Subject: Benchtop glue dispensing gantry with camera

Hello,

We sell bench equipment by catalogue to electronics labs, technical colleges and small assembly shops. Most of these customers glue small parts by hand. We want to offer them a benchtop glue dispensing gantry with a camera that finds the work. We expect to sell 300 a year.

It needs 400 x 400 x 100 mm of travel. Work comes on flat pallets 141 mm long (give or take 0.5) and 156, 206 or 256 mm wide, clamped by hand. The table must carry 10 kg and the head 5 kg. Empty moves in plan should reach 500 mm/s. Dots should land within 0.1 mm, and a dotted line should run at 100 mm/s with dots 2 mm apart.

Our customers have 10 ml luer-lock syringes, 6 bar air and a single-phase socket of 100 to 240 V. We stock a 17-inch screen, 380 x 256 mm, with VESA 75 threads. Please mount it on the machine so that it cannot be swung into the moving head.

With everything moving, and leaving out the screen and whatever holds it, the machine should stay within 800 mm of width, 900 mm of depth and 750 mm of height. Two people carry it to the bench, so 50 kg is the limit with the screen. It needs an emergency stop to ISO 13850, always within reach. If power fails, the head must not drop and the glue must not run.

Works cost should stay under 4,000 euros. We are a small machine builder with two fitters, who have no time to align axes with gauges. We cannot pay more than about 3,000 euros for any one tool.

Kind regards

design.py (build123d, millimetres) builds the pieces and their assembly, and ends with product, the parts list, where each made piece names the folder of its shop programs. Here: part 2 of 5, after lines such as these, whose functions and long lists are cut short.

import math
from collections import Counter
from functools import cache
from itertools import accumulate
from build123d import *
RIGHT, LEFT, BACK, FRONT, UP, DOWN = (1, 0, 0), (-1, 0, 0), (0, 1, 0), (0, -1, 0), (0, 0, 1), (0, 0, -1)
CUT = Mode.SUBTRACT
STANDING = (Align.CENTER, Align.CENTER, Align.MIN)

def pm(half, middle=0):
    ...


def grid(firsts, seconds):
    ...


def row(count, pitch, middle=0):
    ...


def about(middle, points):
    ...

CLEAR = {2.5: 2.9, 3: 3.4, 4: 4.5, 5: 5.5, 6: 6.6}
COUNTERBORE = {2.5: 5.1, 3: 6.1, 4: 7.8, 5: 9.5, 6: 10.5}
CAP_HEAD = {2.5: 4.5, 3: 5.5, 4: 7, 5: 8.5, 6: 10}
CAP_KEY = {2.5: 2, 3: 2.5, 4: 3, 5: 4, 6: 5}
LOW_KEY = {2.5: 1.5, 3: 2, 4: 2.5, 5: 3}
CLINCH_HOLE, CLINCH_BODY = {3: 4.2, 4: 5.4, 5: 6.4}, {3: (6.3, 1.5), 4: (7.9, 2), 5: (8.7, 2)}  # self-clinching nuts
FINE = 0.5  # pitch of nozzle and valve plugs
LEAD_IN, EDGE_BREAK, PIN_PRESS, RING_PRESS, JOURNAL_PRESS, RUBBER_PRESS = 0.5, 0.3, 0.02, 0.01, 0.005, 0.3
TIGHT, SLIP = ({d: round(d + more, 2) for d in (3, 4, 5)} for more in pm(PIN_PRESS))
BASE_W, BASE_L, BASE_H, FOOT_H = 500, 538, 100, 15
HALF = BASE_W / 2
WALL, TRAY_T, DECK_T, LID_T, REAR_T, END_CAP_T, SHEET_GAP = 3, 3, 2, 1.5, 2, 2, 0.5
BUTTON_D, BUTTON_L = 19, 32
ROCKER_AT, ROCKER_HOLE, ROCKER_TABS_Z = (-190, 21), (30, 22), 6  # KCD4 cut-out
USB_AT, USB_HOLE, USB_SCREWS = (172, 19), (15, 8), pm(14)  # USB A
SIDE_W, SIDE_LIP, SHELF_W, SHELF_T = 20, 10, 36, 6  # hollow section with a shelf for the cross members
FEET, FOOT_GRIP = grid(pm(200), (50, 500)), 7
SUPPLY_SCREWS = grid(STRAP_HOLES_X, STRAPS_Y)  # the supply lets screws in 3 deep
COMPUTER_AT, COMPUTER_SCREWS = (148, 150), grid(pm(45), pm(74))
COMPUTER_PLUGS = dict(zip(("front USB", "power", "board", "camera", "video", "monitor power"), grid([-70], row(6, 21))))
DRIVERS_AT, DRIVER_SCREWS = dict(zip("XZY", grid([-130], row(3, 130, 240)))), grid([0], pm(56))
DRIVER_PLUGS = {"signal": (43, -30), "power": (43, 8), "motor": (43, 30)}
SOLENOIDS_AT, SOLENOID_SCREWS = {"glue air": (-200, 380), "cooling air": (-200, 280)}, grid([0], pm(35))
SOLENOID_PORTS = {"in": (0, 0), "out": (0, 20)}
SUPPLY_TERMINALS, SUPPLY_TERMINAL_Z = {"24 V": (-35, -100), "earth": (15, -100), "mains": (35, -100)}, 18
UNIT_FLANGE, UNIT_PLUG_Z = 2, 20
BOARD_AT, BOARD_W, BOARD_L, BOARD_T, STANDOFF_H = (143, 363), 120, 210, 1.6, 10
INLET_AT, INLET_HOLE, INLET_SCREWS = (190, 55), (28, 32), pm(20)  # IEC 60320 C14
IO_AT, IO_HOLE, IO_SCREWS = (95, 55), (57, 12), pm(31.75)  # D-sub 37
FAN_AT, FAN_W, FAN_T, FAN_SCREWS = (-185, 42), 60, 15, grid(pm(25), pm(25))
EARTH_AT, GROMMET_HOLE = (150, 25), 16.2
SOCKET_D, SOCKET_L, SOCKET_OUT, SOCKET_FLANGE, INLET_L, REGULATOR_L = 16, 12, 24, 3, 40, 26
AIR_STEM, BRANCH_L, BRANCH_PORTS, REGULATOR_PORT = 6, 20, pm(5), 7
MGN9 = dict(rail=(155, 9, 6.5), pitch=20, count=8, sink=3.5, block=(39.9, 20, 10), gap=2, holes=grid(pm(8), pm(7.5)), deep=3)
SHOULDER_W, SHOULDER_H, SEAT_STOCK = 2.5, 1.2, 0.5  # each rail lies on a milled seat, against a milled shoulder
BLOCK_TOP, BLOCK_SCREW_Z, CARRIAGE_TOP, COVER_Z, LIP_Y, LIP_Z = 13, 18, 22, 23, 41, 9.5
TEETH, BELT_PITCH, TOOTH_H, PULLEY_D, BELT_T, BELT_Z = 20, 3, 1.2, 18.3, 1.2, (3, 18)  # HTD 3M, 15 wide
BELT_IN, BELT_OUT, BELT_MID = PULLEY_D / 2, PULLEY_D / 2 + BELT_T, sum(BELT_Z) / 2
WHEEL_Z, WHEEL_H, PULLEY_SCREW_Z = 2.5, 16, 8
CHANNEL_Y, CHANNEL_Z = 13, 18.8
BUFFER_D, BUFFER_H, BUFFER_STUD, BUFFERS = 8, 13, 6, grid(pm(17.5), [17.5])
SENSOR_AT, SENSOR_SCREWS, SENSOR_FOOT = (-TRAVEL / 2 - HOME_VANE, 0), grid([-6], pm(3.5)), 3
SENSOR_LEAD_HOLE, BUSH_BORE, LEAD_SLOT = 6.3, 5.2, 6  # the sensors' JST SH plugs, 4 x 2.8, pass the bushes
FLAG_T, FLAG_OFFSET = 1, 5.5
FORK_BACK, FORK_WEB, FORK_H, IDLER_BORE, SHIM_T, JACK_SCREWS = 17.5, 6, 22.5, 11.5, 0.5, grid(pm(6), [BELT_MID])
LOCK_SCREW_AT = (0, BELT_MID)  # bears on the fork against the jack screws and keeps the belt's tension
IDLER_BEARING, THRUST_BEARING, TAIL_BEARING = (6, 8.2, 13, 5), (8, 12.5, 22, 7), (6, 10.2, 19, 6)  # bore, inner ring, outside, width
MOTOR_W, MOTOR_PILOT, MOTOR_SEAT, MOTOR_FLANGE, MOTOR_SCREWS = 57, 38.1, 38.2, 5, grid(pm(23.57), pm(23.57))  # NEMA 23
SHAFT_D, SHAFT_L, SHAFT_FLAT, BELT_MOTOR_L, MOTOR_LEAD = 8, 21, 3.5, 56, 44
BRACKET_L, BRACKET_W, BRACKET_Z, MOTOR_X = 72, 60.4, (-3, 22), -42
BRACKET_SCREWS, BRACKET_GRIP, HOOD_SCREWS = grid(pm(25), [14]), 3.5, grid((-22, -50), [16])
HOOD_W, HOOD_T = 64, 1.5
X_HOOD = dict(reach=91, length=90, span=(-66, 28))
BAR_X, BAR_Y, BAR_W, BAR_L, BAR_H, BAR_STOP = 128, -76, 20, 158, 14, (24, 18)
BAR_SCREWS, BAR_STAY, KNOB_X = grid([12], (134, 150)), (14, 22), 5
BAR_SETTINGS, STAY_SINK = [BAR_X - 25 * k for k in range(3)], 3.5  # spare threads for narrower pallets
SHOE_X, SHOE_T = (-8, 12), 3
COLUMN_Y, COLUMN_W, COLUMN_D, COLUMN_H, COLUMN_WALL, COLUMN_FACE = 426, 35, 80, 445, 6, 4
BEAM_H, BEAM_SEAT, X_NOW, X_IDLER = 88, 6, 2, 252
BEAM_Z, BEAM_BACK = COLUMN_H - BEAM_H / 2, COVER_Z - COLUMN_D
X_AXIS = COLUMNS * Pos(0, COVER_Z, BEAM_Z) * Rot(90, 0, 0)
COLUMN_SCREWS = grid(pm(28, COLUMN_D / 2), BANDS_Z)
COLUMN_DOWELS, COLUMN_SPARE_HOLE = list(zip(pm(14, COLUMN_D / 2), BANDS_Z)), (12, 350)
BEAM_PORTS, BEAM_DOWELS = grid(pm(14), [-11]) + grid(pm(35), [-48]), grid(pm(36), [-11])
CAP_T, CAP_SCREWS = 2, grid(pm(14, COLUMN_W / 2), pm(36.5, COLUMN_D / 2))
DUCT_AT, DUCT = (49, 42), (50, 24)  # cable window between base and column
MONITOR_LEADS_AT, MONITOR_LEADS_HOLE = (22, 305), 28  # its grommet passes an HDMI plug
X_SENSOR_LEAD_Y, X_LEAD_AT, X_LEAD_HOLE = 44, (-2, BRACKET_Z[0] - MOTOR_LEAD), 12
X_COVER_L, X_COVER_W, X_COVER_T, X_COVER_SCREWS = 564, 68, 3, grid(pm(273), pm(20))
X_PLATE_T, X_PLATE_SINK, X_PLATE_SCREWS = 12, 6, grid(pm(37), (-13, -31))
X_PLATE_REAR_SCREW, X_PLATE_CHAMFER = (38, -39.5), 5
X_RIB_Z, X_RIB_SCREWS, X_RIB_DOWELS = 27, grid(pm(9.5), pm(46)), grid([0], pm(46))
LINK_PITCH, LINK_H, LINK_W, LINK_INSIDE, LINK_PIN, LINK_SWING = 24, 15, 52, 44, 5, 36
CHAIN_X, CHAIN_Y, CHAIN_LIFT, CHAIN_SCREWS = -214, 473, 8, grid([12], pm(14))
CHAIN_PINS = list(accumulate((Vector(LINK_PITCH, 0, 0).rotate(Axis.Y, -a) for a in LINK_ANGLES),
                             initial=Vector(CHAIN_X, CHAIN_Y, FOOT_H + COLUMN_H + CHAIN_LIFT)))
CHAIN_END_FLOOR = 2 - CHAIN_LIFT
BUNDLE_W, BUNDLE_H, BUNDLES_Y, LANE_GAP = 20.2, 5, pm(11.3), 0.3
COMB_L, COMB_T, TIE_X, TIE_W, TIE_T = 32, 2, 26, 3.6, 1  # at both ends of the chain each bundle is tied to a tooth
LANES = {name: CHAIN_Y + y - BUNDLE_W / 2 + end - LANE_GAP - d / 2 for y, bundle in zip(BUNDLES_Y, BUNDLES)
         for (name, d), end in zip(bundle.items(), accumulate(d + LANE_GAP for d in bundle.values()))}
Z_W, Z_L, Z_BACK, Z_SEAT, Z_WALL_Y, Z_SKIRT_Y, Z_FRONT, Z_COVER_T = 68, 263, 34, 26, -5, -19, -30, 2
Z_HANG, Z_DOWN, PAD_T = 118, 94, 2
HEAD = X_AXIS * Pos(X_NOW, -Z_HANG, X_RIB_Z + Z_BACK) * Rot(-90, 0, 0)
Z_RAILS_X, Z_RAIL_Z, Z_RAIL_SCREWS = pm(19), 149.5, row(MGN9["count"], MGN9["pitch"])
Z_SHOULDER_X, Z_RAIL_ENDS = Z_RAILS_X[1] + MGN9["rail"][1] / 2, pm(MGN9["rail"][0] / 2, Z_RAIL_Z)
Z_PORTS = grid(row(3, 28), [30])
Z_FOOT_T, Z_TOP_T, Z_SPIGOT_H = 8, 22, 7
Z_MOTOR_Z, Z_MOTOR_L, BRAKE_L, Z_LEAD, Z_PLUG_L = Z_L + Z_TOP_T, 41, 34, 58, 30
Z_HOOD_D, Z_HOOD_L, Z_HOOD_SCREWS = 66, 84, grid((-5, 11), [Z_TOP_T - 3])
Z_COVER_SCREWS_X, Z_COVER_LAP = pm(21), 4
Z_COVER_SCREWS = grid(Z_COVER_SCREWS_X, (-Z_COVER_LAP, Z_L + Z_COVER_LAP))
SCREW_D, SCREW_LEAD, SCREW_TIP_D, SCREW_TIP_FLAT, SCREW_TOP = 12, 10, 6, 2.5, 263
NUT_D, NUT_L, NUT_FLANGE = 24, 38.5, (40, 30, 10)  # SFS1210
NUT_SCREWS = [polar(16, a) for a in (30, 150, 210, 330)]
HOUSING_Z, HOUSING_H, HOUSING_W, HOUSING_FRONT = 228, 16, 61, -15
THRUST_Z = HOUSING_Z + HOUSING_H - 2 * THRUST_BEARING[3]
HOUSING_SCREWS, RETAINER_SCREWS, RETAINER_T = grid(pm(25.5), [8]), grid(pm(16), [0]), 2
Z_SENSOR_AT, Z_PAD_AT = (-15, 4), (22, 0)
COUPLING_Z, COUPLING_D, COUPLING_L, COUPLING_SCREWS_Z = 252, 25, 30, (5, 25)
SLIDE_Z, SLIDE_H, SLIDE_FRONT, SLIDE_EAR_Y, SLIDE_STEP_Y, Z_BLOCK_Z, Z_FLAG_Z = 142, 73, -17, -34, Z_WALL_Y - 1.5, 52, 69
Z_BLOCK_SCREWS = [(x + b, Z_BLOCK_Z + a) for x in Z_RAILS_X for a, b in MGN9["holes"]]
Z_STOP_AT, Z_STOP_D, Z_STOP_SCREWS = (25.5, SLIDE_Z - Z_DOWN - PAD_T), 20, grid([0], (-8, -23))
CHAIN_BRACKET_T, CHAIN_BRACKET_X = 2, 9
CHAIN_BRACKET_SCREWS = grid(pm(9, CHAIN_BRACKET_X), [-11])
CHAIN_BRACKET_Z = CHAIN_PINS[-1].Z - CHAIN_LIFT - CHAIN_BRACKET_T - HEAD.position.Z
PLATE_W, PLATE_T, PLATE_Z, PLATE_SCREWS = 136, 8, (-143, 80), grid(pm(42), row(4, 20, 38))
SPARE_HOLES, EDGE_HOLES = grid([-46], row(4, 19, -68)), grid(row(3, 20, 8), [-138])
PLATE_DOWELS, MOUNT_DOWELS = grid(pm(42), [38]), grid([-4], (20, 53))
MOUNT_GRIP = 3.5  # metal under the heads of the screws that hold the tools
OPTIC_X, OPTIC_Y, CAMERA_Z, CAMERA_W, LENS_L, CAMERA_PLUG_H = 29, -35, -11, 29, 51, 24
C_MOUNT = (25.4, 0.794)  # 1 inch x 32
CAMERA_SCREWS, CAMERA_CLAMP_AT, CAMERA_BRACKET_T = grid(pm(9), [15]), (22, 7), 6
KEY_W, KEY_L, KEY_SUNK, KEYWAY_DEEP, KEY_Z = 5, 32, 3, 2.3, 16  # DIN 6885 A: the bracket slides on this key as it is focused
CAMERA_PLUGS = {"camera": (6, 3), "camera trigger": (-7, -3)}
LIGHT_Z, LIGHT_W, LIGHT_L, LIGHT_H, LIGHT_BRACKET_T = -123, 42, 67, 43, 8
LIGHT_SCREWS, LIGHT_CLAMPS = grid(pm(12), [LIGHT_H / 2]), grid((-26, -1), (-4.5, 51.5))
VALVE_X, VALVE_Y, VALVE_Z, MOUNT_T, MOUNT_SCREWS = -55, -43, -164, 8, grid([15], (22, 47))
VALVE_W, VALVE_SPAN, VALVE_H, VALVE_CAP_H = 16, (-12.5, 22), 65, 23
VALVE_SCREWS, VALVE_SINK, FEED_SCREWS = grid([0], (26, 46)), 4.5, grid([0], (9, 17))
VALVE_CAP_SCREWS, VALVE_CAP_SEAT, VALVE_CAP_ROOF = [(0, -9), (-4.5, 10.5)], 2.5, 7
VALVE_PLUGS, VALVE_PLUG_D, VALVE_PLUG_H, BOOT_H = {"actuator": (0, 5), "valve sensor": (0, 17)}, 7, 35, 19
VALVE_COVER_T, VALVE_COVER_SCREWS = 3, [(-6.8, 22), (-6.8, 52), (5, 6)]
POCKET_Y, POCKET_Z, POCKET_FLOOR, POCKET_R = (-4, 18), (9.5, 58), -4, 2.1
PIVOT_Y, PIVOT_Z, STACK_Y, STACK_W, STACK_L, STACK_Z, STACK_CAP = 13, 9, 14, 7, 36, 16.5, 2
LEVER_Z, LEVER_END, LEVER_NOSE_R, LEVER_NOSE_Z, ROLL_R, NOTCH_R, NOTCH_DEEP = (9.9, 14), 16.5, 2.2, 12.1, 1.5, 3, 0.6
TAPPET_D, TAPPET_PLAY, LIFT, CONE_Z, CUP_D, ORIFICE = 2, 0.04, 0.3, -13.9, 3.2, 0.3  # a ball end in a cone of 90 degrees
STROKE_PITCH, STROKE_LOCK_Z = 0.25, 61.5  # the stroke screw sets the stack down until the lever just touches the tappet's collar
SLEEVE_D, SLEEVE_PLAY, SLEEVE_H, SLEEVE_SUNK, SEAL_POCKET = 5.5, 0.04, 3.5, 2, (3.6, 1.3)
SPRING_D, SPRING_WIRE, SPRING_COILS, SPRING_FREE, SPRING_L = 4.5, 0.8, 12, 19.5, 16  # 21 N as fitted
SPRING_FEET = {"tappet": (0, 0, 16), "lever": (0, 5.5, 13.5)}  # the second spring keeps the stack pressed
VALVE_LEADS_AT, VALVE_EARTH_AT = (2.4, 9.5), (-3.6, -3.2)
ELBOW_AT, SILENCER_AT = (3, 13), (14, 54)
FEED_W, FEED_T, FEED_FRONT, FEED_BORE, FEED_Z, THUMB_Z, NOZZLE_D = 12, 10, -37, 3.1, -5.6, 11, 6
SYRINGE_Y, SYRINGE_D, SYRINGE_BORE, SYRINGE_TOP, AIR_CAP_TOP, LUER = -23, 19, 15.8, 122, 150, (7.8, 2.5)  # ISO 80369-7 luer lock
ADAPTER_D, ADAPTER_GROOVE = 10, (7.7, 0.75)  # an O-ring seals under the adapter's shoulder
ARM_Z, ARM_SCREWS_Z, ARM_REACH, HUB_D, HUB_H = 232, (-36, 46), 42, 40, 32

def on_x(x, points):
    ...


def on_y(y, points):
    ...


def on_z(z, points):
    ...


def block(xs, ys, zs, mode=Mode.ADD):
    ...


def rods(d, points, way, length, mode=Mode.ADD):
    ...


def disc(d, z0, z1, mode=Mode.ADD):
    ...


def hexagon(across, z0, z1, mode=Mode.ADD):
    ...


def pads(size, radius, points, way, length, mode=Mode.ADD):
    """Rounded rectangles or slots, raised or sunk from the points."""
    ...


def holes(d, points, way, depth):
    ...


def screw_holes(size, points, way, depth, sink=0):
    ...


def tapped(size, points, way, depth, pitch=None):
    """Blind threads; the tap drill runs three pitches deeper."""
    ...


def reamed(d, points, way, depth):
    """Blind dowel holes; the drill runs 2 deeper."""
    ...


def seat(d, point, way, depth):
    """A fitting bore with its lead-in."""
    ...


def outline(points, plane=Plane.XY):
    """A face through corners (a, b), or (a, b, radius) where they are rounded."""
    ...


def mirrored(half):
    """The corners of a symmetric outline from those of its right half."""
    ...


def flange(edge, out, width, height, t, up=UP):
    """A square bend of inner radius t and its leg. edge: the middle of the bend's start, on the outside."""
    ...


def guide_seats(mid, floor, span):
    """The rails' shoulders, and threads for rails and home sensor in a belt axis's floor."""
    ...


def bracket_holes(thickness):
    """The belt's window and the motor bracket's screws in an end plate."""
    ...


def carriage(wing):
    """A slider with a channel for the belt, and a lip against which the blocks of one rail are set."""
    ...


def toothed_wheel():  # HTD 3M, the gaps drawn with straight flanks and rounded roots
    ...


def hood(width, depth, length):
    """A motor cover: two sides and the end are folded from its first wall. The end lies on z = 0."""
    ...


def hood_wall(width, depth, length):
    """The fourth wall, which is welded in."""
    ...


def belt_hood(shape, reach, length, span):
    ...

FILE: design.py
def make_clamp_bar():
    """The shoe pushes a pallet, 156 to 256 wide and 140.5 to 142 long, against the stop. Turned over, it is the left bar."""
    reach, thick = BAR_STOP
    with BuildPart() as bar:
        extrude(outline([(0, 0), (BAR_W, 0, 1), (BAR_W, BAR_L, 1), (-reach, BAR_L, 1), (-reach, BAR_L - thick, 1), (0, BAR_L - thick)]), BAR_H / 2, both=True)
        holes(8, [(-2, BAR_L - thick - 2, -BAR_H / 2)], UP, BAR_H)  # relief for a square corner
        screw_holes(4, on_z(-BAR_H / 2, BAR_SCREWS), UP, BAR_H)
        for way in (UP, DOWN):
            screw_holes(3, on_z(-way[2] * BAR_H / 2, [BAR_STAY]), way, BAR_H, sink=STAY_SINK)
        tapped(4, [(KNOB_X, 0, 0)], BACK, 15)
    return bar.part


def make_clamp_shoe():
    """Its heel rests on the bar's end, and its toe reaches down to the table."""
    toe, heel = SHOE_X
    with BuildPart() as shoe:
        pads((heel - toe, BAR_H - 0.2), 0.5, [((toe + heel) / 2, 0, 0)], UP, SHOE_T)
        screw_holes(4, [(KNOB_X, 0, 0)], UP, SHOE_T)
    return shoe.part


# ---------------------------------------------------------------- bridge and X axis

def beam_end(points, side=1):
    """Points of the X axis's section on a column's outer face, right (1) or left (-1), or on its inner face (0)."""
    return [(side * COLUMN_W, COVER_Z - z, BEAM_Z + y) for y, z in points]


def column():
    with BuildPart() as post:
        with BuildSketch(), Locations((COLUMN_W / 2, COLUMN_D / 2)):
            RectangleRounded(COLUMN_W, COLUMN_D, 1.5)
            RectangleRounded(COLUMN_W - 2 * COLUMN_WALL, COLUMN_D - 2 * COLUMN_FACE, 2, mode=CUT)
        extrude(amount=COLUMN_H - CAP_T)
        block((0, COLUMN_W), (0, COVER_Z), pm(CHANNEL_Y, BEAM_Z), CUT)  # belt notch
        screw_holes(6, on_x(COLUMN_W, COLUMN_SCREWS), LEFT, COLUMN_W, sink=COLUMN_W - COLUMN_WALL)
        screw_holes(5, beam_end(BEAM_PORTS), LEFT, COLUMN_W, sink=COLUMN_W - COLUMN_WALL)
        holes(SLIP[5], on_x(0, COLUMN_DOWELS) + beam_end(BEAM_DOWELS, side=0), RIGHT, COLUMN_WALL)
        pads(DUCT, 6, on_x(0, [DUCT_AT]), RIGHT, COLUMN_WALL, CUT)
        holes(3, [(x - HALF, 0, BEAM_Z + y) for x, y in X_COVER_SCREWS if x > 0], BACK, COLUMN_FACE)
        tapped(3, beam_end(BUFFERS, side=0), RIGHT, BUFFER_STUD + 1)
        tapped(3, on_z(COLUMN_H - CAP_T, CAP_SCREWS), DOWN, 8)
    return post.part


def make_right_column():
    blank = column()
    arm_screws = [(COLUMN_D / 2, ARM_Z - FOOT_H + z) for z in ARM_SCREWS_Z]
    with BuildPart() as post:
        add(blank)
        holes(4, beam_end(BRACKET_SCREWS), LEFT, COLUMN_WALL)
        holes(MONITOR_LEADS_HOLE, on_x(COLUMN_W, [MONITOR_LEADS_AT]), LEFT, COLUMN_WALL)
        holes(6, on_x(COLUMN_W, arm_screws), LEFT, COLUMN_WALL)
    return post.part


def make_left_column():
    blank = mirror(column(), Plane.YZ)
    with BuildPart() as post:
        add(blank)
        pads((2 * (X_SENSOR_LEAD_Y - COVER_Z) + LEAD_SLOT, LEAD_SLOT), LEAD_SLOT / 2, [(0, COVER_Z, BEAM_Z)], LEFT, COLUMN_WALL, CUT)
        holes(5, on_x(0, [COLUMN_SPARE_HOLE]), LEFT, COLUMN_WALL)
        holes(3, beam_end([X_PLATE_REAR_SCREW], side=-1), RIGHT, COLUMN_WALL)
        holes(X_LEAD_HOLE, beam_end([X_LEAD_AT], side=-1), RIGHT, COLUMN_WALL)
        holes(5, beam_end(X_PLATE_SCREWS, side=-1), RIGHT, COLUMN_WALL)
    return post.part


def make_right_column_cap():
    with BuildPart() as cap:
        pads((COLUMN_W, COLUMN_D), 1.5, [(COLUMN_W / 2, COLUMN_D / 2, 0)], UP, CAP_T)
        screw_holes(3, on_z(0, CAP_SCREWS), UP, CAP_T)
    return cap.part


def make_left_column_cap():
    blank = make_right_column_cap()
    with BuildPart() as cap:
        add(blank)
        pads((46, LINK_W), 4, [(COLUMN_W, CHAIN_Y - COLUMN_Y - 1, 0)], UP, CAP_T, CUT)  # way out to the drag chain
    return cap.part


def make_beam():
    edge = BEAM_H / 2
    with BuildPart() as beam:
        with BuildSketch(Plane.YZ):
            add(outline(mirrored([(edge, BEAM_BACK, 1.5), (edge, LIP_Z, 1), (LIP_Y, LIP_Z, 1), (LIP_Y, 0)])))
            add(outline(mirrored([(edge - 4, BEAM_BACK + WALL, 2), (edge - 4, -BEAM_SEAT)])), mode=CUT)
            with Locations(BEAM_PORTS + BEAM_DOWELS):
                RectangleRounded(12, 14, 2)
        extrude(amount=HALF, both=True)
        guide_seats(0, BEAM_SEAT, pm(HALF))
        pads((2 * (HALF + SENSOR_AT[0]) + LEAD_SLOT, LEAD_SLOT), LEAD_SLOT / 2, [(-HALF, 0, 0)], DOWN, BEAM_SEAT, CUT)  # the sensor's lead is laid in from the front
        for way in (LEFT, RIGHT):
            tapped(5, on_x(-way[0] * HALF, BEAM_PORTS), way, 12)
            holes(TIGHT[5], on_x(-way[0] * HALF, BEAM_DOWELS), way, 11.5)
        holes(3, [(CHAIN_X - x, edge, X_AXIS.position.Y - CHAIN_Y - y) for x, y in CHAIN_SCREWS], FRONT, 14)
    return beam.part


def make_x_cover():
    edge = X_COVER_W / 2
    with BuildPart() as cover:
        extrude(outline(mirrored([(edge, 0), (edge, 1.5), (edge - 4, X_COVER_T)]), Plane.YZ), X_COVER_L / 2, both=True)
        screw_holes(3, on_z(0, X_COVER_SCREWS), UP, X_COVER_T)
    return cover.part


def make_x_motor_plate():
    edge = BEAM_H / 2
    with BuildPart() as plate:
        extrude(outline(mirrored([(edge, BEAM_BACK, 3), (edge, COVER_Z - X_PLATE_CHAMFER), (edge - X_PLATE_CHAMFER, COVER_Z)]), Plane.YZ), X_PLATE_T)
        screw_holes(3, on_x(0, [X_PLATE_REAR_SCREW]), RIGHT, X_PLATE_T)
        bracket_holes(X_PLATE_T)
        screw_holes(5, on_x(0, X_PLATE_SCREWS), RIGHT, X_PLATE_T, sink=X_PLATE_SINK)
        holes(X_LEAD_HOLE, on_x(0, [X_LEAD_AT]), RIGHT, X_PLATE_T)
    return plate.part


def make_x_end_plate():
    with BuildPart() as plate:
        pads((HOOD_W, 25), 2, [(0, 0, 10)], RIGHT, X_PLATE_T)  # the X cover slides out past it
        screw_holes(4, on_x(X_PLATE_T, BRACKET_SCREWS), LEFT, X_PLATE_T, sink=X_PLATE_SINK)
        screw_holes(3, on_x(X_PLATE_T, JACK_SCREWS), LEFT, X_PLATE_T, sink=8)
        holes(4, on_x(0, [LOCK_SCREW_AT]), RIGHT, X_PLATE_T)
    return plate.part


def make_x_carriage():
    with BuildPart() as slider:
        carriage([(51, BLOCK_TOP), (51, X_RIB_Z), (LIP_Y, X_RIB_Z), (LIP_Y, CARRIAGE_TOP)])
        holes(5, on_z(X_RIB_Z, X_RIB_SCREWS), DOWN, X_RIB_Z - BLOCK_TOP)
        holes(TIGHT[4], on_z(X_RIB_Z, X_RIB_DOWELS), DOWN, X_RIB_Z - BLOCK_TOP)
    return slider.part


def make_x_motor_cover(shape=hood):
    with BuildPart() as cover:
        belt_hood(shape, **X_HOOD)
    return cover.part


def make_x_motor_cover_wall():
    return make_x_motor_cover(hood_wall)


# ---------------------------------------------------------------- Z axis

def make_z_body():
    edge, floor = Z_W / 2, Z_BACK - Z_SEAT
    with BuildPart() as body:
        extrude(outline(mirrored([(edge - WALL, Z_SEAT, 0.4), (edge - WALL, Z_WALL_Y, 0.5), (edge, Z_WALL_Y, 0.5), (edge, Z_BACK, 1)])), Z_L)
        for side in (-1, 1):  # the rails' shoulders
            block((side * Z_SHOULDER_X, side * (Z_SHOULDER_X + SHOULDER_W)), (Z_SEAT - SHOULDER_H, Z_SEAT), Z_RAIL_ENDS)
        holes(SLIP[4], on_y(Z_SEAT, about((0, Z_HANG), X_RIB_DOWELS)), BACK, floor)
        holes(3, on_y(Z_SEAT, about((0, Z_RAIL_Z), grid(Z_RAILS_X, Z_RAIL_SCREWS))), BACK, floor)
        holes(4, on_y(Z_SEAT, about(Z_STOP_AT, Z_STOP_SCREWS)), BACK, floor)
        screw_holes(5, on_y(Z_SEAT, about((0, Z_HANG), X_RIB_SCREWS)), BACK, floor, sink=5)
        holes(4, on_y(Z_SEAT, about((0, HOUSING_Z), HOUSING_SCREWS) + about((0, CHAIN_BRACKET_Z), CHAIN_BRACKET_SCREWS)), BACK, floor)
        holes(SENSOR_LEAD_HOLE, on_y(Z_SEAT, about((0, HOUSING_Z), [Z_SENSOR_AT])), BACK, floor)
        tapped(3, on_z(0, Z_PORTS), UP, 9)
        tapped(3, on_z(Z_L, Z_PORTS), DOWN, 9)
    return body.part


def z_plate_outline():
    edge, inside = Z_W / 2, Z_W / 2 - Z_COVER_T - 0.2
    return outline(mirrored([(inside, Z_FRONT, 1), (inside, Z_SKIRT_Y + 2, 6), (edge, Z_SKIRT_Y + 6), (edge, Z_BACK, 1)]))


def make_z_foot_plate():
    _, _, outside, width = TAIL_BEARING
    with BuildPart() as plate:
        extrude(z_plate_outline(), Z_FOOT_T)
        seat(outside, (0, 0, Z_FOOT_T), DOWN, width + 0.8)  # the tail bearing floats
        disc(outside - 3, 0, Z_FOOT_T, CUT)
        screw_holes(3, on_z(0, Z_PORTS), UP, Z_FOOT_T, sink=3.5)
        tapped(3, on_y(Z_FRONT, grid(Z_COVER_SCREWS_X, [Z_FOOT_T - Z_COVER_LAP])), BACK, 7)
    return plate.part


def make_z_motor_plate():
    step = Z_TOP_T - Z_SPIGOT_H
    with BuildPart() as plate:
        extrude(z_plate_outline(), step)
        pads((BRACKET_W, -2 * Z_FRONT), 2, [(0, 0, step)], UP, Z_SPIGOT_H)
        block(pm(Z_W / 2), (26.5, Z_BACK), (step, Z_TOP_T), CUT)
        seat(MOTOR_SEAT, (0, 0, Z_TOP_T), DOWN, Z_TOP_T)
        tapped(4, on_z(Z_TOP_T, MOTOR_SCREWS), DOWN, 8.5)
        screw_holes(3, on_z(step, Z_PORTS), DOWN, step, sink=3)
        tapped(3, on_y(Z_FRONT, grid(Z_COVER_SCREWS_X, [Z_COVER_LAP])), BACK, 7)
        tapped(3, on_x(BRACKET_W / 2, Z_HOOD_SCREWS), LEFT, 6)
        tapped(3, on_x(-BRACKET_W / 2, Z_HOOD_SCREWS), RIGHT, 6)
    return plate.part


def make_z_cover():
    edge = Z_W / 2
    with BuildPart() as cover:
        half = [(edge, Z_FRONT - Z_COVER_T, 2.5), (edge, Z_SKIRT_Y), (edge - Z_COVER_T, Z_SKIRT_Y), (edge - Z_COVER_T, Z_FRONT, 0.5)]
        extrude(outline(mirrored(half), Plane.XY.offset(-2 * Z_COVER_LAP)), Z_L + 4 * Z_COVER_LAP)
        screw_holes(3, on_y(Z_FRONT, Z_COVER_SCREWS), FRONT, Z_COVER_T)
    return cover.part


def make_z_motor_cover(shape=hood):
    above_plate = Z_HOOD_L + Z_TOP_T - Z_SPIGOT_H
    with BuildPart() as cover:
        shape(HOOD_W, Z_HOOD_D, Z_HOOD_L)
        screw_holes(3, [(HOOD_W / 2, y, above_plate - z) for y, z in Z_HOOD_SCREWS], LEFT, HOOD_W)
        holes(GROMMET_HOLE, [(0, Z_HOOD_D / 2, above_plate - Z_TOP_T - Z_LEAD)], FRONT, HOOD_T)
    return cover.part


def make_z_motor_cover_wall():
    return make_z_motor_cover(hood_wall)


def make_bearing_block():
    _, _, outside, width = THRUST_BEARING
    with BuildPart() as housing:
        block(pm(HOUSING_W / 2), (HOUSING_FRONT, Z_SEAT), (0, HOUSING_H))
        seat(outside, (0, 0, HOUSING_H), DOWN, 2 * width)
        disc(outside - 3, 0, HOUSING_H, CUT)
        screw_holes(4, on_y(HOUSING_FRONT, HOUSING_SCREWS), BACK, Z_SEAT - HOUSING_FRONT, sink=8)
        tapped(3, on_z(HOUSING_H, RETAINER_SCREWS), DOWN, 5.5)
        tapped(2.5, on_y(HOUSING_FRONT, about(Z_SENSOR_AT, [(b, -a) for a, b in SENSOR_SCREWS])), BACK, 6)
        holes(SENSOR_LEAD_HOLE, on_y(HOUSING_FRONT, [Z_SENSOR_AT]), BACK, Z_SEAT - HOUSING_FRONT)
    return housing.part


def make_bearing_retainer():
    with BuildPart() as retainer:
        pads((42, 28), 5, [(0, 0, 0)], UP, RETAINER_T)
        disc(THRUST_BEARING[2] - 3, 0, RETAINER_T, CUT)
        screw_holes(3, on_z(0, RETAINER_SCREWS), UP, RETAINER_T)
    return retainer.part


def make_z_stop():
    with BuildPart() as stop:
        block(pm(5), (-Z_STOP_D, 0), (-30, 0))
        screw_holes(4, on_y(0, Z_STOP_SCREWS), FRONT, Z_STOP_D)
    return stop.part


def make_z_carriage():
    back, side, ear = Z_SEAT - MGN9["block"][2], Z_W / 2 - WALL - 0.5, Z_W / 2 + 2
    with BuildPart() as slider:
        half = [(ear, SLIDE_FRONT), (ear, SLIDE_EAR_Y), (ear + 12, SLIDE_EAR_Y), (ear + 12, SLIDE_STEP_Y), (side, SLIDE_STEP_Y), (side, back)]
        extrude(outline(mirrored(half)), SLIDE_H)
        seat(NUT_D, (0, 0, 0), UP, NUT_L + 1)
        disc(SCREW_D + 2, 0, SLIDE_H, CUT)
        tapped(4, on_z(0, NUT_SCREWS), UP, 8)
        screw_holes(3, on_y(SLIDE_FRONT, Z_BLOCK_SCREWS), BACK, back - SLIDE_FRONT, sink=5.5)
        tapped(5, on_y(SLIDE_EAR_Y, PLATE_SCREWS), BACK, 11)
        reamed(TIGHT[4], on_y(SLIDE_EAR_Y, PLATE_DOWELS), BACK, 7)
        tapped(3, [(Z_SENSOR_AT[0] - FLAG_OFFSET, SLIDE_FRONT, Z_FLAG_Z)], BACK, 7)
    return slider.part


def make_home_flag():
    t, bend = FLAG_T, FLAG_OFFSET - 1.5 * FLAG_T
    with BuildPart() as flag:
        block((-4, bend), pm(4), (0, t))
        flange((bend, 0, 0), RIGHT, 8, 8, t)
        block((bend + t, bend + 2 * t), (4, 12.5), (3, 8))
        screw_holes(3, [(0, 0, 0)], UP, t)
    return flag.part


def make_chain_bracket():
    t, left, right = CHAIN_BRACKET_T, 2 * CHAIN_BRACKET_T - Z_W / 2, 42
    pin = CHAIN_PINS[-1] - HEAD.position
    front, back = Z_BACK + 2 * t, pin.Y + LINK_W / 2 + 2
    with BuildPart() as bracket:
        block((left, right), (front, back), (0, t))
        flange((CHAIN_BRACKET_X, front, t), FRONT, 36, 19, t, up=DOWN)
        flange((left, (front + back) / 2, 0), LEFT, back - front, 22, t)
        screw_holes(4, on_y(Z_BACK, CHAIN_BRACKET_SCREWS), BACK, t)
        holes(CLINCH_HOLE[3], [(pin.X - x, pin.Y + y, 0) for x, y in CHAIN_SCREWS], UP, t)
        holes(10, [(Z_SENSOR_AT[0], LANES["Z home"] - HEAD.position.Y, 0)], UP, t)  # home sensor lead
    return bracket.part


# ---------------------------------------------------------------- tools

def make_tool_plate():
    edge, (low, high) = PLATE_W / 2, PLATE_Z
    with BuildPart() as plate:
        extrude(outline([(edge, low, 1), (edge, high, 1), (-edge, high, 1), (-edge, low - 8, 1), (-32, low - 8, 1), (-32, low, 6)], Plane.XZ), -PLATE_T)
        screw_holes(5, on_y(0, PLATE_SCREWS), BACK, PLATE_T, sink=5.2)
        mounts = about((OPTIC_X, CAMERA_Z), [CAMERA_CLAMP_AT]) + about((OPTIC_X, LIGHT_Z), LIGHT_CLAMPS) + about((VALVE_X, VALVE_Z), MOUNT_SCREWS)
        holes(4, on_y(0, mounts + SPARE_HOLES), BACK, PLATE_T)
        holes(3, on_y(0, EDGE_HOLES), BACK, PLATE_T)
        holes(TIGHT[4], on_y(0, about((VALVE_X, VALVE_Z), MOUNT_DOWELS)), BACK, PLATE_T)
        reamed(SLIP[4], on_y(PLATE_T, PLATE_DOWELS), FRONT, 4)
        pads((KEY_W - PIN_PRESS, KEY_L + 0.2), KEY_W / 2, [(OPTIC_X, 0, CAMERA_Z + KEY_Z)], BACK, KEY_SUNK, CUT)
    return plate.part


def make_camera_bracket():
    reach, (x, z) = -OPTIC_Y - CAMERA_W / 2, CAMERA_CLAMP_AT
    with BuildPart() as bracket:
        block((-14, 35), (-CAMERA_BRACKET_T, 0), (0, 37))
        block(pm(14), (-reach, 0), (0, 37))
        block(pm((KEY_W + PIN_PRESS) / 2), (-KEYWAY_DEEP, 0), (0, 37), CUT)  # keyway
        for width, depth in ((CLEAR[4], CAMERA_BRACKET_T), (COUNTERBORE[4], CAMERA_BRACKET_T - MOUNT_GRIP)):  # slot that sets the focus
            pads((width, 23 + width), width / 2, [(x, -CAMERA_BRACKET_T, z + 11.5)], BACK, depth, CUT)
        screw_holes(3, on_y(0, CAMERA_SCREWS), FRONT, reach, sink=3.5)
    return bracket.part


def make_light_bracket():
    with BuildPart() as bracket:
        pads((66, 68), 3, [(-2, 0, 23.5)], FRONT, LIGHT_BRACKET_T)
        for width, depth in ((CLEAR[4], LIGHT_BRACKET_T), (COUNTERBORE[4], LIGHT_BRACKET_T - MOUNT_GRIP)):
            pads((44 + width, width), width / 2, [(x + 22, -LIGHT_BRACKET_T, z) for x, z in LIGHT_CLAMPS[:2]], BACK, depth, CUT)
        screw_holes(3, on_y(0, LIGHT_SCREWS), FRONT, LIGHT_BRACKET_T, sink=3.5)
    return bracket.part


def make_valve_mount():
    reach = -VALVE_Y - VALVE_SPAN[1]
    with BuildPart() as mount:
        block(pm(29), (-MOUNT_T, 0), (0, 60))
        block(pm(VALVE_W / 2), (-reach, 0), (0, 60))
        screw_holes(4, on_y(-MOUNT_T, MOUNT_SCREWS), BACK, MOUNT_T, sink=MOUNT_T - MOUNT_GRIP)
        screw_holes(3, on_y(0, VALVE_SCREWS), FRONT, reach, sink=VALVE_SINK)
        reamed(SLIP[4], on_y(0, MOUNT_DOWELS), FRONT, 4)
    return mount.part


def valve_cover_outline(plane, play=0):
    front, back, low, high = VALVE_SPAN[0] + 2 + play, VALVE_SPAN[1] - 2 - play, 2 + play, VALVE_H - 3 - play
    return outline([(*corner, POCKET_R) for corner in ((front + 4.5, low), (back, low), (back, high), (front, high), (front, 16))], plane)


def make_valve_body():
    (front, back), (low, high), rim = VALVE_SPAN, POCKET_Z, VALVE_W / 2 - VALVE_COVER_T
    with BuildPart() as body:
        extrude(outline([(front + 5, 0), (back, 0), (back, VALVE_H), (front, VALVE_H), (front, 16)], Plane.YZ), VALVE_W / 2, both=True)
        extrude(valve_cover_outline(Plane.YZ.offset(rim)), VALVE_COVER_T, mode=CUT)
        pads((POCKET_Y[1] - POCKET_Y[0], high - low), POCKET_R, [(POCKET_FLOOR, sum(POCKET_Y) / 2, (low + high) / 2)], RIGHT, VALVE_W, CUT)
        tapped(2.5, on_x(rim, VALVE_COVER_SCREWS), LEFT, 4)
        holes(TIGHT[3], [(rim, PIVOT_Y, PIVOT_Z)], LEFT, VALVE_W)  # the lever's pin is bedded in the pocket's floor
        disc(TAPPET_D + 0.4, 0, low, CUT)
        disc(SLEEVE_D, 0, SLEEVE_H - SLEEVE_SUNK + 0.1, CUT)  # the sleeve centres the feed block
        for d, points in ((4, [foot[:2] for foot in SPRING_FEET.values()]), (5, [(0, STACK_Y)]), (3.1, [VALVE_LEADS_AT])):
            holes(d, on_z(VALVE_H, points), DOWN, VALVE_H - high + POCKET_R)
        holes(3, [(0, back, STROKE_LOCK_Z)], FRONT, back - STACK_Y)
        holes(3, on_y(back, VALVE_SCREWS), FRONT, back - POCKET_Y[1])
        tapped(2.5, on_z(VALVE_H, VALVE_CAP_SCREWS), DOWN, 5.5)
        tapped(2.5, on_z(VALVE_H, [VALVE_EARTH_AT]), DOWN, 4.8)
        tapped(3, on_z(0, FEED_SCREWS), UP, 4.5)
    return body.part


def make_valve_cover():
    with BuildPart() as cover:
        extrude(valve_cover_outline(Plane.XY, play=0.2), VALVE_COVER_T)
        screw_holes(2.5, on_z(0, VALVE_COVER_SCREWS), UP, VALVE_COVER_T)
        holes(5, on_z(0, [ELBOW_AT, SILENCER_AT]), UP, VALVE_COVER_T)  # cooling air sweeps the stack from one to the other
    return cover.part

def make_valve_lever():
    """Its two notches roll on the pin and under the stack's rib."""
    low, high = LEVER_Z
    with BuildPart() as lever:
        with BuildSketch(Plane.YZ):
            add(outline([(0, low), (LEVER_END, low, 0.5), (LEVER_END, high, 0.5), (0, high)]))
            with Locations((0, LEVER_NOSE_Z)):
                Circle(LEVER_NOSE_R)
            with Locations((PIVOT_Y, low + NOTCH_DEEP - NOTCH_R), (STACK_Y, high - NOTCH_DEEP + NOTCH_R)):
                Circle(NOTCH_R, mode=CUT)
        extrude(amount=STACK_W / 2, both=True)
        disc(TAPPET_D + 0.4, 0, 2 * high, CUT)
        holes(SPRING_D + 0.2, [SPRING_FEET["lever"]], UP, high)
    return lever.part


def make_valve_cap():
    (side, front, back), boss = (6.3, -6.2, 20.8), pm(2.5, VALVE_CAP_SCREWS[1][1])
    with BuildPart() as cap:
        block(pm(VALVE_W / 2), VALVE_SPAN, (0, VALVE_CAP_H))
        room = [(-side, front), (side, front), (side, back), (-side, back), (-side, boss[1]), (-2, boss[1]), (-2, boss[0]), (-side, boss[0])]
        extrude(outline([(*corner, POCKET_R) for corner in room]), VALVE_CAP_H - VALVE_CAP_ROOF, mode=CUT)  # room for the leads of both plugs
        screw_holes(2.5, on_z(VALVE_CAP_H, VALVE_CAP_SCREWS), DOWN, VALVE_CAP_H, sink=VALVE_CAP_SEAT)
        holes(VALVE_PLUG_D, on_z(VALVE_CAP_H, VALVE_PLUGS.values()), DOWN, VALVE_CAP_ROOF)
    return cap.part


def make_feed_block():
    back, cheek, top = VALVE_SPAN[1], SYRINGE_Y + ADAPTER_D / 2, THUMB_Z + 5
    with BuildPart() as feed:
        rest = [(cheek + 8, 0, 3.1), (cheek + 4.5, top, 1), (cheek, top, 1), (cheek, 7), (cheek + 3.2, 7, 3.1), (cheek + 3.2, 0, 3.1)]  # the thumb screw clamps the adapter against it
        side = [(FEED_FRONT, -FEED_T, 1), (back, -FEED_T), (back, 0), *rest, (FEED_FRONT + 5, 0, 3.5), (FEED_FRONT + 5, top, 1), (FEED_FRONT, top, 1)]
        extrude(outline(side, Plane.YZ), FEED_W / 2, both=True)
        disc(SLEEVE_D, -SLEEVE_SUNK, 0, CUT)  # sleeve, seal, chamber and glue bores
        disc(SEAL_POCKET[0], -SLEEVE_SUNK - SEAL_POCKET[1], 0, CUT)
        disc(TAPPET_D + 0.2, -FEED_T, 0, CUT)
        tapped(NOZZLE_D, [(0, 0, -FEED_T)], UP, 3.8, FINE)
        holes(FEED_BORE, [(0, FEED_FRONT, FEED_Z)], BACK, -FEED_FRONT - 2)
        tapped(4, [(0, FEED_FRONT, FEED_Z)], BACK, 7)
        tapped(5, [(0, SYRINGE_Y, 0)], DOWN, 4.2)
        holes(3, [(0, FEED_FRONT, THUMB_Z)], BACK, 5)
        screw_holes(3, on_z(-FEED_T, FEED_SCREWS), UP, FEED_T, sink=3.2)
    return feed.part


def make_guide_sleeve():
    with BuildPart() as sleeve:
        disc(SLEEVE_D - SLEEVE_PLAY, 0, SLEEVE_H)
        chamfer(sleeve.edges().filter_by(GeomType.CIRCLE).sort_by(Axis.Z)[0], EDGE_BREAK)
        disc(TAPPET_D, 0, SLEEVE_H, CUT)
    return sleeve.part


def make_tappet_spring():
    with BuildPart() as spring:
        disc(SPRING_D, 0, SPRING_L)
        disc(SPRING_D - 2 * SPRING_WIRE, 0, SPRING_L, CUT)
    return spring.part


# ---------------------------------------------------------------- bought parts

@cache
def make_screw(name):
    kind, size = name.split(" M")
    d, length = map(float, size.split("x"))
    tip = [(0, -length), (0.38 * d, -length), (d / 2, 0.12 * d - length)]
    if kind == "ISO4762":
        head, top, key = [(d / 2, 0), (CAP_HEAD[d] / 2, 0), (CAP_HEAD[d] / 2, 0.9 * d), (CAP_HEAD[d] / 2 - 0.1 * d, d)], d, CAP_KEY[d]
    elif kind == "ISO7380":
        head, top, key = [(d / 2, 0), (0.95 * d, 0), (0.95 * d, 0.1 * d), (0.75 * d, 0.38 * d), (0.42 * d, 0.55 * d)], 0.55 * d, LOW_KEY[d]
    elif kind == "ISO10642":
        head, top, key = [(d / 2, -0.62 * d), (1.12 * d, 0)], 0, LOW_KEY[d]
    else:
        head, top, key = [(d / 2, 0)], 0, d / 2
    with BuildPart() as screw:
        revolve(outline([*tip, *head, (0, top)], Plane.XZ), Axis.Z)
        hexagon(key, top - 0.45 * d, top, CUT)
    return screw.part


@cache
def make_nut(d, across, height):
    with BuildPart() as nut:
        hexagon(across, 0, height)
        disc(d, 0, height, CUT)
    return nut.part


@cache
def make_clinch_nut(d):
    across, height = CLINCH_BODY[d]
    with BuildPart() as nut:
        disc(across, 0, height)
        disc(CLINCH_HOLE[d], -0.9, 0)
        disc(d, -0.9, height, CUT)
    return nut.part


def make_locknut():
    with BuildPart() as nut:
        disc(THRUST_BEARING[1], 0, 2.5)
        pads((14, 14), 1, [(0, 0, 2.5)], UP, 4)
        disc(THRUST_BEARING[0], 0, 6.5, CUT)
        holes(1.5, [(0, -7, 4.5)], BACK, 1.5)  # its set screw's socket
    return nut.part


@cache
def make_ring(bore, outside, width):
    with BuildPart() as ring:
        disc(outside, 0, width)
        disc(bore, 0, width, CUT)
    return ring.part


def make_inner_ring(bore, inner, outside, width):
    return make_ring(bore, inner, width)


def make_outer_ring(bore, inner, outside, width):
    with BuildPart() as ring:
        disc(outside, 0, width)
        disc(inner + 0.1, 0, width, CUT)
        for z in (0, width - 0.3):  # sunk shields
            disc(outside - inner + bore, z, z + 0.3, CUT)
    return ring.part


@cache
def make_dowel(d, length):
    with BuildPart() as pin:
        disc(d, 0, length)
        chamfer(pin.edges().filter_by(GeomType.CIRCLE), d / 10)
    return pin.part


def make_camera_key():
    with BuildPart() as key:
        pads((KEY_W, KEY_L), KEY_W / 2, [(0, KEY_SUNK, KEY_Z)], FRONT, KEY_W)
    return key.part


def make_rail(guide):
    length, width, height = guide["rail"]
    places = on_z(height, grid(row(guide["count"], guide["pitch"]), [0]))
    with BuildPart() as rail:
        block(pm(length / 2), pm(width / 2), (0, height))
        for y in pm(width / 2):  # raceways
            block(pm(length / 2), pm(0.7, y), pm(0.8, height - 2.2), CUT)
        holes(3.5, places, DOWN, height)
        holes(6, places, DOWN, guide["sink"])
    return rail.part


def make_guide_block(guide):
    (length, width, top), (_, rail_w, rail_h) = guide["block"], guide["rail"]
    with BuildPart() as runner:
        block(pm(length / 2), pm(width / 2 - 0.3), (guide["gap"], top - 0.4))  # end caps with wipers
        block(pm(length / 2 - 6), pm(width / 2), (guide["gap"], top))
        block(pm(length / 2), pm(rail_w / 2 + 0.05), (0, rail_h + 0.3), CUT)
        for y in pm(rail_w / 2):
            block(pm(length / 2), pm(0.65, y), pm(0.75, rail_h - 2.2))
        holes(3, on_z(top, guide["holes"]), DOWN, guide["deep"] + 0.5)
    return runner.part


def stepper(length):
    pads((MOTOR_W, MOTOR_W), 4, [(0, 0, 0)], DOWN, length)
    pads((20, 20), 4, on_z(-MOTOR_FLANGE, grid(pm(MOTOR_W / 2), pm(MOTOR_W / 2))), DOWN, length, CUT)
    disc(MOTOR_PILOT, 0, 1.6)
    holes(4.8, on_z(0, MOTOR_SCREWS), DOWN, MOTOR_FLANGE)
    disc(30.4, -34.1, -7.9, CUT)
    disc(SHAFT_D + 0.1, -8, 1.6, CUT)


def make_belt_motor():
    with BuildPart() as motor:
        stepper(BELT_MOTOR_L)
    return motor.part


def make_z_motor():
    with BuildPart() as motor:
        stepper(Z_MOTOR_L)
        disc(54, -Z_MOTOR_L - BRAKE_L, -Z_MOTOR_L)
        block(pm(9), (20, MOTOR_W / 2), pm(8, -Z_LEAD))
        holes(12, [(0, MOTOR_W / 2, -Z_LEAD)], FRONT, 8)  # M12 socket for motor and brake
    return motor.part


def make_motor_plug():
    """It goes in through the motor cover's hole, after the cover."""
    with BuildPart() as plug:
        disc(12, -6, Z_PLUG_L)
        disc(14.5, 0, 16)
    return plug.part


def make_rotor():
    with BuildPart() as rotor:
        disc(30, -34, -8)
        disc(SHAFT_D, -8, SHAFT_L)
        block((SHAFT_FLAT, SHAFT_D), pm(SHAFT_D), (5, SHAFT_L), CUT)
    return rotor.part


def make_pulley():
    with BuildPart() as pulley:
        toothed_wheel()
        for z in (-1, WHEEL_H):
            disc(22, z, z + 1)
        disc(SHAFT_D, -1, WHEEL_H + 1, CUT)
        holes(3, [(0, 0, PULLEY_SCREW_Z)], RIGHT, PULLEY_D)
    return pulley.part


def make_belt(centres):  # an open belt whose ends butt in the cradle, drawn closed and without its teeth
    with BuildPart() as belt:
        with BuildSketch(Plane.XY.offset(BELT_Z[0])), Locations((centres / 2, 0)):
            SlotCenterToCenter(centres, 2 * BELT_OUT)
            SlotCenterToCenter(centres, 2 * BELT_IN, mode=CUT)
        extrude(amount=BELT_Z[1] - BELT_Z[0])
    return belt.part


def make_buffer():
    with BuildPart() as buffer:
        disc(BUFFER_D, 0, BUFFER_H)
        disc(3, -BUFFER_STUD, 0)
    return buffer.part


def make_stop_pad():
    with BuildPart() as pad:
        Cone(3.35, 4, PAD_T, align=(Align.CENTER, Align.CENTER, Align.MAX))
    return pad.part


def make_home_sensor():
    with BuildPart() as sensor:
        block((-9, 3), pm(6), (0, SENSOR_FOOT))
        for y in pm(4.25):
            block(pm(3), pm(1.75, y), (0, 11))
        screw_holes(2.5, on_z(0, SENSOR_SCREWS), UP, SENSOR_FOOT)
    return sensor.part


def make_ball_screw():
    with BuildPart() as screw:
        disc(TAIL_BEARING[0], -TAIL_BEARING[3], 0)
        disc(SCREW_D, 0, THRUST_Z)
        disc(THRUST_BEARING[0], THRUST_Z, COUPLING_Z - 1)
        disc(SCREW_TIP_D, THRUST_Z, SCREW_TOP)
        block(pm(3), (-3, -SCREW_TIP_FLAT), (COUPLING_Z, SCREW_TOP), CUT)
    return screw.part


def make_ball_nut():
    across, flats, thick = NUT_FLANGE
    with BuildPart() as nut:
        disc(across, -thick, 0)
        block(pm(across), pm(flats / 2), (-thick, 0), Mode.INTERSECT)
        disc(NUT_D - 0.04, 0, NUT_L)
        disc(SCREW_D + 0.1, -thick, NUT_L, CUT)
        screw_holes(4, on_z(0, NUT_SCREWS), DOWN, thick)
    return nut.part


def make_coupling():
    with BuildPart() as coupling:
        disc(COUPLING_D, 0, COUPLING_L)
        disc(SCREW_TIP_D, 0, COUPLING_L, CUT)
        disc(SHAFT_D, 10, COUPLING_L, CUT)
        disc(SHAFT_D + 1, 10, COUPLING_L - 10, CUT)  # relieved, so that only the hubs hold the shafts
        for z, side in zip(row(4, 2.4, COUPLING_L / 2), (1, -1, 1, -1)):  # slits that let it flex
            block((-7 * side, COUPLING_D * side), pm(COUPLING_D), pm(0.4, z), CUT)
        holes(4, on_y(0, grid([0], COUPLING_SCREWS_Z)), FRONT, COUPLING_D)
    return coupling.part


def chain_cheeks(pin_x, root_x, inner):
    """A pair of side plates: the inner ones carry the pins, the outer ones the eyes."""
    start, thick = (LINK_INSIDE / 2, 1.9) if inner else (LINK_W / 2 - 2, 2)
    for way in (BACK, FRONT):
        y = way[1] * start
        rods(LINK_H, [(pin_x, y, 0)], way, thick)
        block((pin_x, root_x), (y, y + way[1] * thick), pm(LINK_H / 2))
        if inner:
            rods(LINK_PIN - 0.2, [(pin_x, y, 0)], way, LINK_W / 2 - start)
        else:
            holes(LINK_PIN, [(pin_x, y, 0)], way, thick)


def make_chain_link():
    with BuildPart() as link:
        block((8, LINK_PITCH - 8), pm(LINK_W / 2), pm(LINK_H / 2))
        block((0, LINK_PITCH), pm(LINK_INSIDE / 2), pm(6), CUT)
        block((1.5, LINK_PITCH - 1.5), pm(LINK_INSIDE / 2 - 0.3), (-LINK_H / 2, -6))
        chain_cheeks(0, 8, inner=False)
        chain_cheeks(LINK_PITCH, LINK_PITCH - 8, inner=True)
    return link.part


def make_chain_end(inner):
    with BuildPart() as end:
        block((8, LINK_PITCH), pm(LINK_W / 2), (-CHAIN_LIFT, LINK_H / 2))
        block((0, LINK_PITCH), pm(LINK_INSIDE / 2), (CHAIN_END_FLOOR, LINK_H), CUT)
        chain_cheeks(0, 8, inner)
        for y in BUNDLES_Y:  # strain relief teeth
            for xs, low in (((LINK_PITCH - 4, COMB_L), -BUNDLE_H / 2 - COMB_T), ((LINK_PITCH - 4, LINK_PITCH), CHAIN_END_FLOOR), ((COMB_L - 2, COMB_L), CHAIN_END_FLOOR)):
                block(xs, pm(BUNDLE_W / 2, y), (low, -BUNDLE_H / 2))
        screw_holes(3, on_z(0, CHAIN_SCREWS), DOWN, CHAIN_LIFT)
    return end.part


def make_cable_tie():
    inside = (BUNDLE_W, BUNDLE_H + COMB_T)
    with BuildPart() as tie:
        pads([side + 2 * TIE_T for side in inside], TIE_T, [(0, 0, -COMB_T / 2)], RIGHT, TIE_W)
        block((0, TIE_W), pm(inside[0] / 2), pm(inside[1] / 2, -COMB_T / 2), CUT)
        block(pm(2.5, TIE_W / 2), pm(2.5), (BUNDLE_H / 2, BUNDLE_H / 2 + 4))
    return tie.part


def make_hole_plug():
    r, end = COUNTERBORE[6] / 2, -COLUMN_WALL - 2
    with BuildPart() as plug:
        Cone(6, 5.2, 0.8, align=STANDING)
        disc(2 * r - 0.1, -COLUMN_WALL, 0)
        with Locations((0, 0, end)):  # its barb catches behind the wall
            Cone(r - 0.4, r + 0.35, 2, align=STANDING)
        disc(2 * r - 2, end, -0.5, CUT)
        for across, along in ((1, 6), (6, 1)):
            block(pm(across), pm(along), (end, -1), CUT)
    return plug.part


def make_foot():
    with BuildPart() as foot:
        Cone(12, 15, FOOT_H, align=STANDING)
        screw_holes(5, [(0, 0, 0)], UP, FOOT_H, sink=FOOT_H - FOOT_GRIP)
    return foot.part


def make_power_supply():
    with BuildPart() as supply:
        block(pm(57.5), pm(107.5), (0, 30))
        block(pm(50), (-107.5, -93), (SUPPLY_TERMINAL_Z, 30), CUT)
        pads((4, 60), 2, on_z(30, grid(row(9, 9), [45])), DOWN, 1, CUT)
        holes(4, on_z(0, SUPPLY_SCREWS), UP, 5)
    return supply.part


def make_computer():
    with BuildPart() as computer:
        block(pm(63), pm(80), (0, UNIT_FLANGE))
        block(pm(63), pm(68), (0, 40))
        for x in row(12, 10):
            block(pm(3, x), pm(68), (34, 40), CUT)
        pads((14, 16), 1, on_z(8, COMPUTER_PLUGS.values()), UP, UNIT_PLUG_Z - 8)
        screw_holes(4, on_z(0, COMPUTER_SCREWS), UP, UNIT_FLANGE)
    return computer.part


def make_stepper_driver():
    with BuildPart() as driver:
        block(pm(38), pm(59), (0, UNIT_FLANGE))
        block(pm(38), pm(50), (0, 34))
        for x in row(5, 7, -18):
            block(pm(2, x), pm(50), (26, 34), CUT)
        pads((10, 20), 1, on_z(8, DRIVER_PLUGS.values()), UP, UNIT_PLUG_Z - 8)
        screw_holes(4, on_z(0, DRIVER_SCREWS), UP, UNIT_FLANGE)
    return driver.part


def make_air_valve():
    with BuildPart() as valve:
        block(pm(9), pm(40), (0, UNIT_FLANGE))
        block(pm(9), pm(29), (0, UNIT_PLUG_Z - 6))
        block(pm(9), (-29, -13), (0, UNIT_PLUG_Z))
        rods(10, on_z(0, SOLENOID_PORTS.values()), UP, UNIT_PLUG_Z)
        screw_holes(4, on_z(0, SOLENOID_SCREWS), UP, UNIT_FLANGE)
    return valve.part


def make_standoff():
    with BuildPart() as standoff:
        hexagon(5.5, 0, STANDOFF_H)
        disc(3, -5, 0)
        disc(3, STANDOFF_H - 6, STANDOFF_H, CUT)
    return standoff.part


def make_push_button():
    with BuildPart() as button:
        Cone(11, 9.5, 2, align=STANDING)
        disc(16, 1, 2, CUT)
        disc(13, 0, 3)
        disc(BUTTON_D, -16, 0)
        disc(16, -BUTTON_L, 0)
    return button.part


def make_stop_switch():
    with BuildPart() as switch:
        disc(22, 0, 8)
        disc(BUTTON_D, -16, 0)
        disc(16, -BUTTON_L, 0)
    return switch.part


def make_stop_mushroom():
    with BuildPart() as mushroom:
        revolve(outline([(0, 8), (10.5, 8), (10.5, 14), (13, 15), (13, 21, 3), (0, 22)], Plane.XZ), Axis.Z)
    return mushroom.part


def make_rocker_switch():
    w, h = ROCKER_HOLE
    with BuildPart() as switch:
        pads((w + 2, h + 3), 1, [(0, 0, 0)], FRONT, 2)
        pads((w - 0.3, h - 0.3), 2, [(0, 0, 0)], BACK, 19)
        block(pm(11), (19, 28), pm(ROCKER_TABS_Z))  # shrouded tabs
        for side in (-1, 1):  # snap arms
            block((side * (w / 2 - 2.5), side * (w / 2 - 1.2)), (1, 14), pm(5), CUT)
            extrude(outline([(side * (w / 2 - 0.5), WALL), (side * (w / 2 + 0.5), WALL), (side * (w / 2 - 0.5), 10)]), 4, both=True)
    return switch.part


def make_rocker():
    with BuildPart() as rocker:
        extrude(outline([(-12, -2), (-12, -3), (0, -3.5), (11, -7), (12, -2)]), 8.5, both=True)
    return rocker.part


def make_usb_socket():
    with BuildPart() as socket:
        pads((37, 11), 5.5, [(0, 0, 0)], BACK, 8)
        pads((19, 11), 2, [(0, 0, 0)], BACK, 24)
        pads((12.5, 5.1), 0.5, [(0, 0, 0)], BACK, 9, CUT)
        block(pm(5.5), (0.5, 9), (0.2, 2))
        holes(3, on_y(0, grid(USB_SCREWS, [0])), BACK, 8)
    return socket.part


def make_mains_inlet():
    w, h = INLET_HOLE
    with BuildPart() as inlet:
        pads((48, h + 4), 6, [(0, 0, 0)], BACK, SOCKET_FLANGE)
        pads((w - 0.4, h - 0.4), 2, [(0, 0, 0)], FRONT, INLET_L)
        pads((24, 16), 3, [(0, SOCKET_FLANGE, 5)], FRONT, 17, CUT)
        pads((2, 4), 0.4, on_y(0, [(-7, 3), (0, 7), (7, 3)]), FRONT, 15)
        pads((22, 7), 1, [(0, SOCKET_FLANGE, -10)], BACK, 1)  # fuse drawer
        screw_holes(3, on_y(0, grid(INLET_SCREWS, [0])), BACK, SOCKET_FLANGE)
    return inlet.part


def make_io_socket():
    with BuildPart() as socket:
        pads((69.4, 14), 1, [(0, 0, 0)], BACK, SOCKET_FLANGE)
        pads((55, 10), 2.5, [(0, -SOCKET_L, 0)], BACK, SOCKET_L + 8)
        holes(3, on_y(0, grid(IO_SCREWS, [0])), BACK, SOCKET_FLANGE)
    return socket.part


def make_round_socket(d):
    with BuildPart() as socket:
        disc(d, -SOCKET_L, 0)
        disc(d + 3, 0, 2)
        disc(d - 1, 0, SOCKET_OUT)
        disc(6, SOCKET_OUT - 6, SOCKET_OUT, CUT)
    return socket.part


def make_air_inlet():
    with BuildPart() as inlet:
        disc(SOCKET_D, -SOCKET_L, 0)
        hexagon(19, 0, 4)
        disc(12, 0, SOCKET_L)
        disc(AIR_STEM, -SOCKET_L, SOCKET_L, CUT)
    return inlet.part


def make_air_filter():
    with BuildPart() as capsule:
        disc(AIR_STEM + PIN_PRESS, 1 - SOCKET_L, 3)
        disc(18, 3, 40)
        disc(12, 40, 50)
        disc(AIR_STEM, 38, 50, CUT)
    return capsule.part


def make_air_branch():
    with BuildPart() as branch:
        disc(AIR_STEM + PIN_PRESS, 1 - SOCKET_L, 3)
        pads((20, 10), 5, [(0, 0, 3)], UP, BRANCH_L - 3)
    return branch.part


def make_pressure_gauge():
    with BuildPart() as gauge:
        disc(SOCKET_D, -SOCKET_L, 0)
        pads((30, 30), 2, [(0, 0, 0)], UP, 22)
        pads((24, 13), 1, [(0, 0, 22)], DOWN, 0.5, CUT)
    return gauge.part


def make_air_regulator():
    with BuildPart() as regulator:
        pads((30, 30), 4, [(0, 0, 0)], DOWN, REGULATOR_L)
        disc(SOCKET_D, 0, 10)
        disc(14, 10, 30)
    return regulator.part


def make_fan():
    with BuildPart() as fan:
        pads((FAN_W, FAN_W), 4, [(0, 0, 0)], UP, FAN_T)
        disc(57, 0, FAN_T, CUT)
        disc(26, 0, FAN_T)
        with Locations((0, 0, FAN_T / 2)), PolarLocations(20.5, 7):
            Box(17, 13, 1, rotation=(40, 0, 0))
        screw_holes(4, on_z(0, FAN_SCREWS), UP, FAN_T)
    return fan.part


def make_grommet(hole, sheet):
    with BuildPart() as grommet:
        disc(hole, 0, sheet)
        for z in (-1, sheet):
            disc(hole + 3, z, z + 1)
        disc(hole - 4, -1, sheet + 1, CUT)
    return grommet.part


def make_lead_bush(length):
    with BuildPart() as bush:
        disc(SENSOR_LEAD_HOLE + RUBBER_PRESS, 0, length)
        disc(9, -1, 0)
        disc(BUSH_BORE, -1, length, CUT)
    return bush.part


def make_duct_liner():
    length = SIDE_W + COLUMN_WALL
    with BuildPart() as liner:
        for grown, start, depth, mode in ((RUBBER_PRESS, 0, length, Mode.ADD), (3, -2, 2, Mode.ADD), (-1.2, -2, length + 2, CUT)):
            pads([side + 2 * grown for side in DUCT], 6 + grown, [(0, 0, start)], UP, depth, mode)
    return liner.part


def make_thumb_knob():
    with BuildPart() as knob:
        revolve(outline([(0, -16), (2, -16), (2, 0), (6.5, 0), (6.5, 3), (5, 5), (5, 10), (6.8, 12), (6.8, 20, 1), (3, 20), (3, 16), (0, 16)], Plane.XZ), Axis.Z)
    return knob.part


def make_camera():
    with BuildPart() as camera:
        pads((CAMERA_W, CAMERA_W), 2, [(0, 0, 0)], UP, CAMERA_W)
        disc(C_MOUNT[0], 0, 6, CUT)
        holes(3, on_y(CAMERA_W / 2, CAMERA_SCREWS), FRONT, 4.5)
    return camera.part


def make_camera_plugs():
    with BuildPart() as plugs:
        pads((26, 24), 2, [(0, 0, 0)], UP, 2)
        pads((9, 18), 2, on_z(0, [CAMERA_PLUGS["camera"]]), UP, CAMERA_PLUG_H)
        rods(10, on_z(0, [CAMERA_PLUGS["camera trigger"]]), UP, CAMERA_PLUG_H)
    return plugs.part
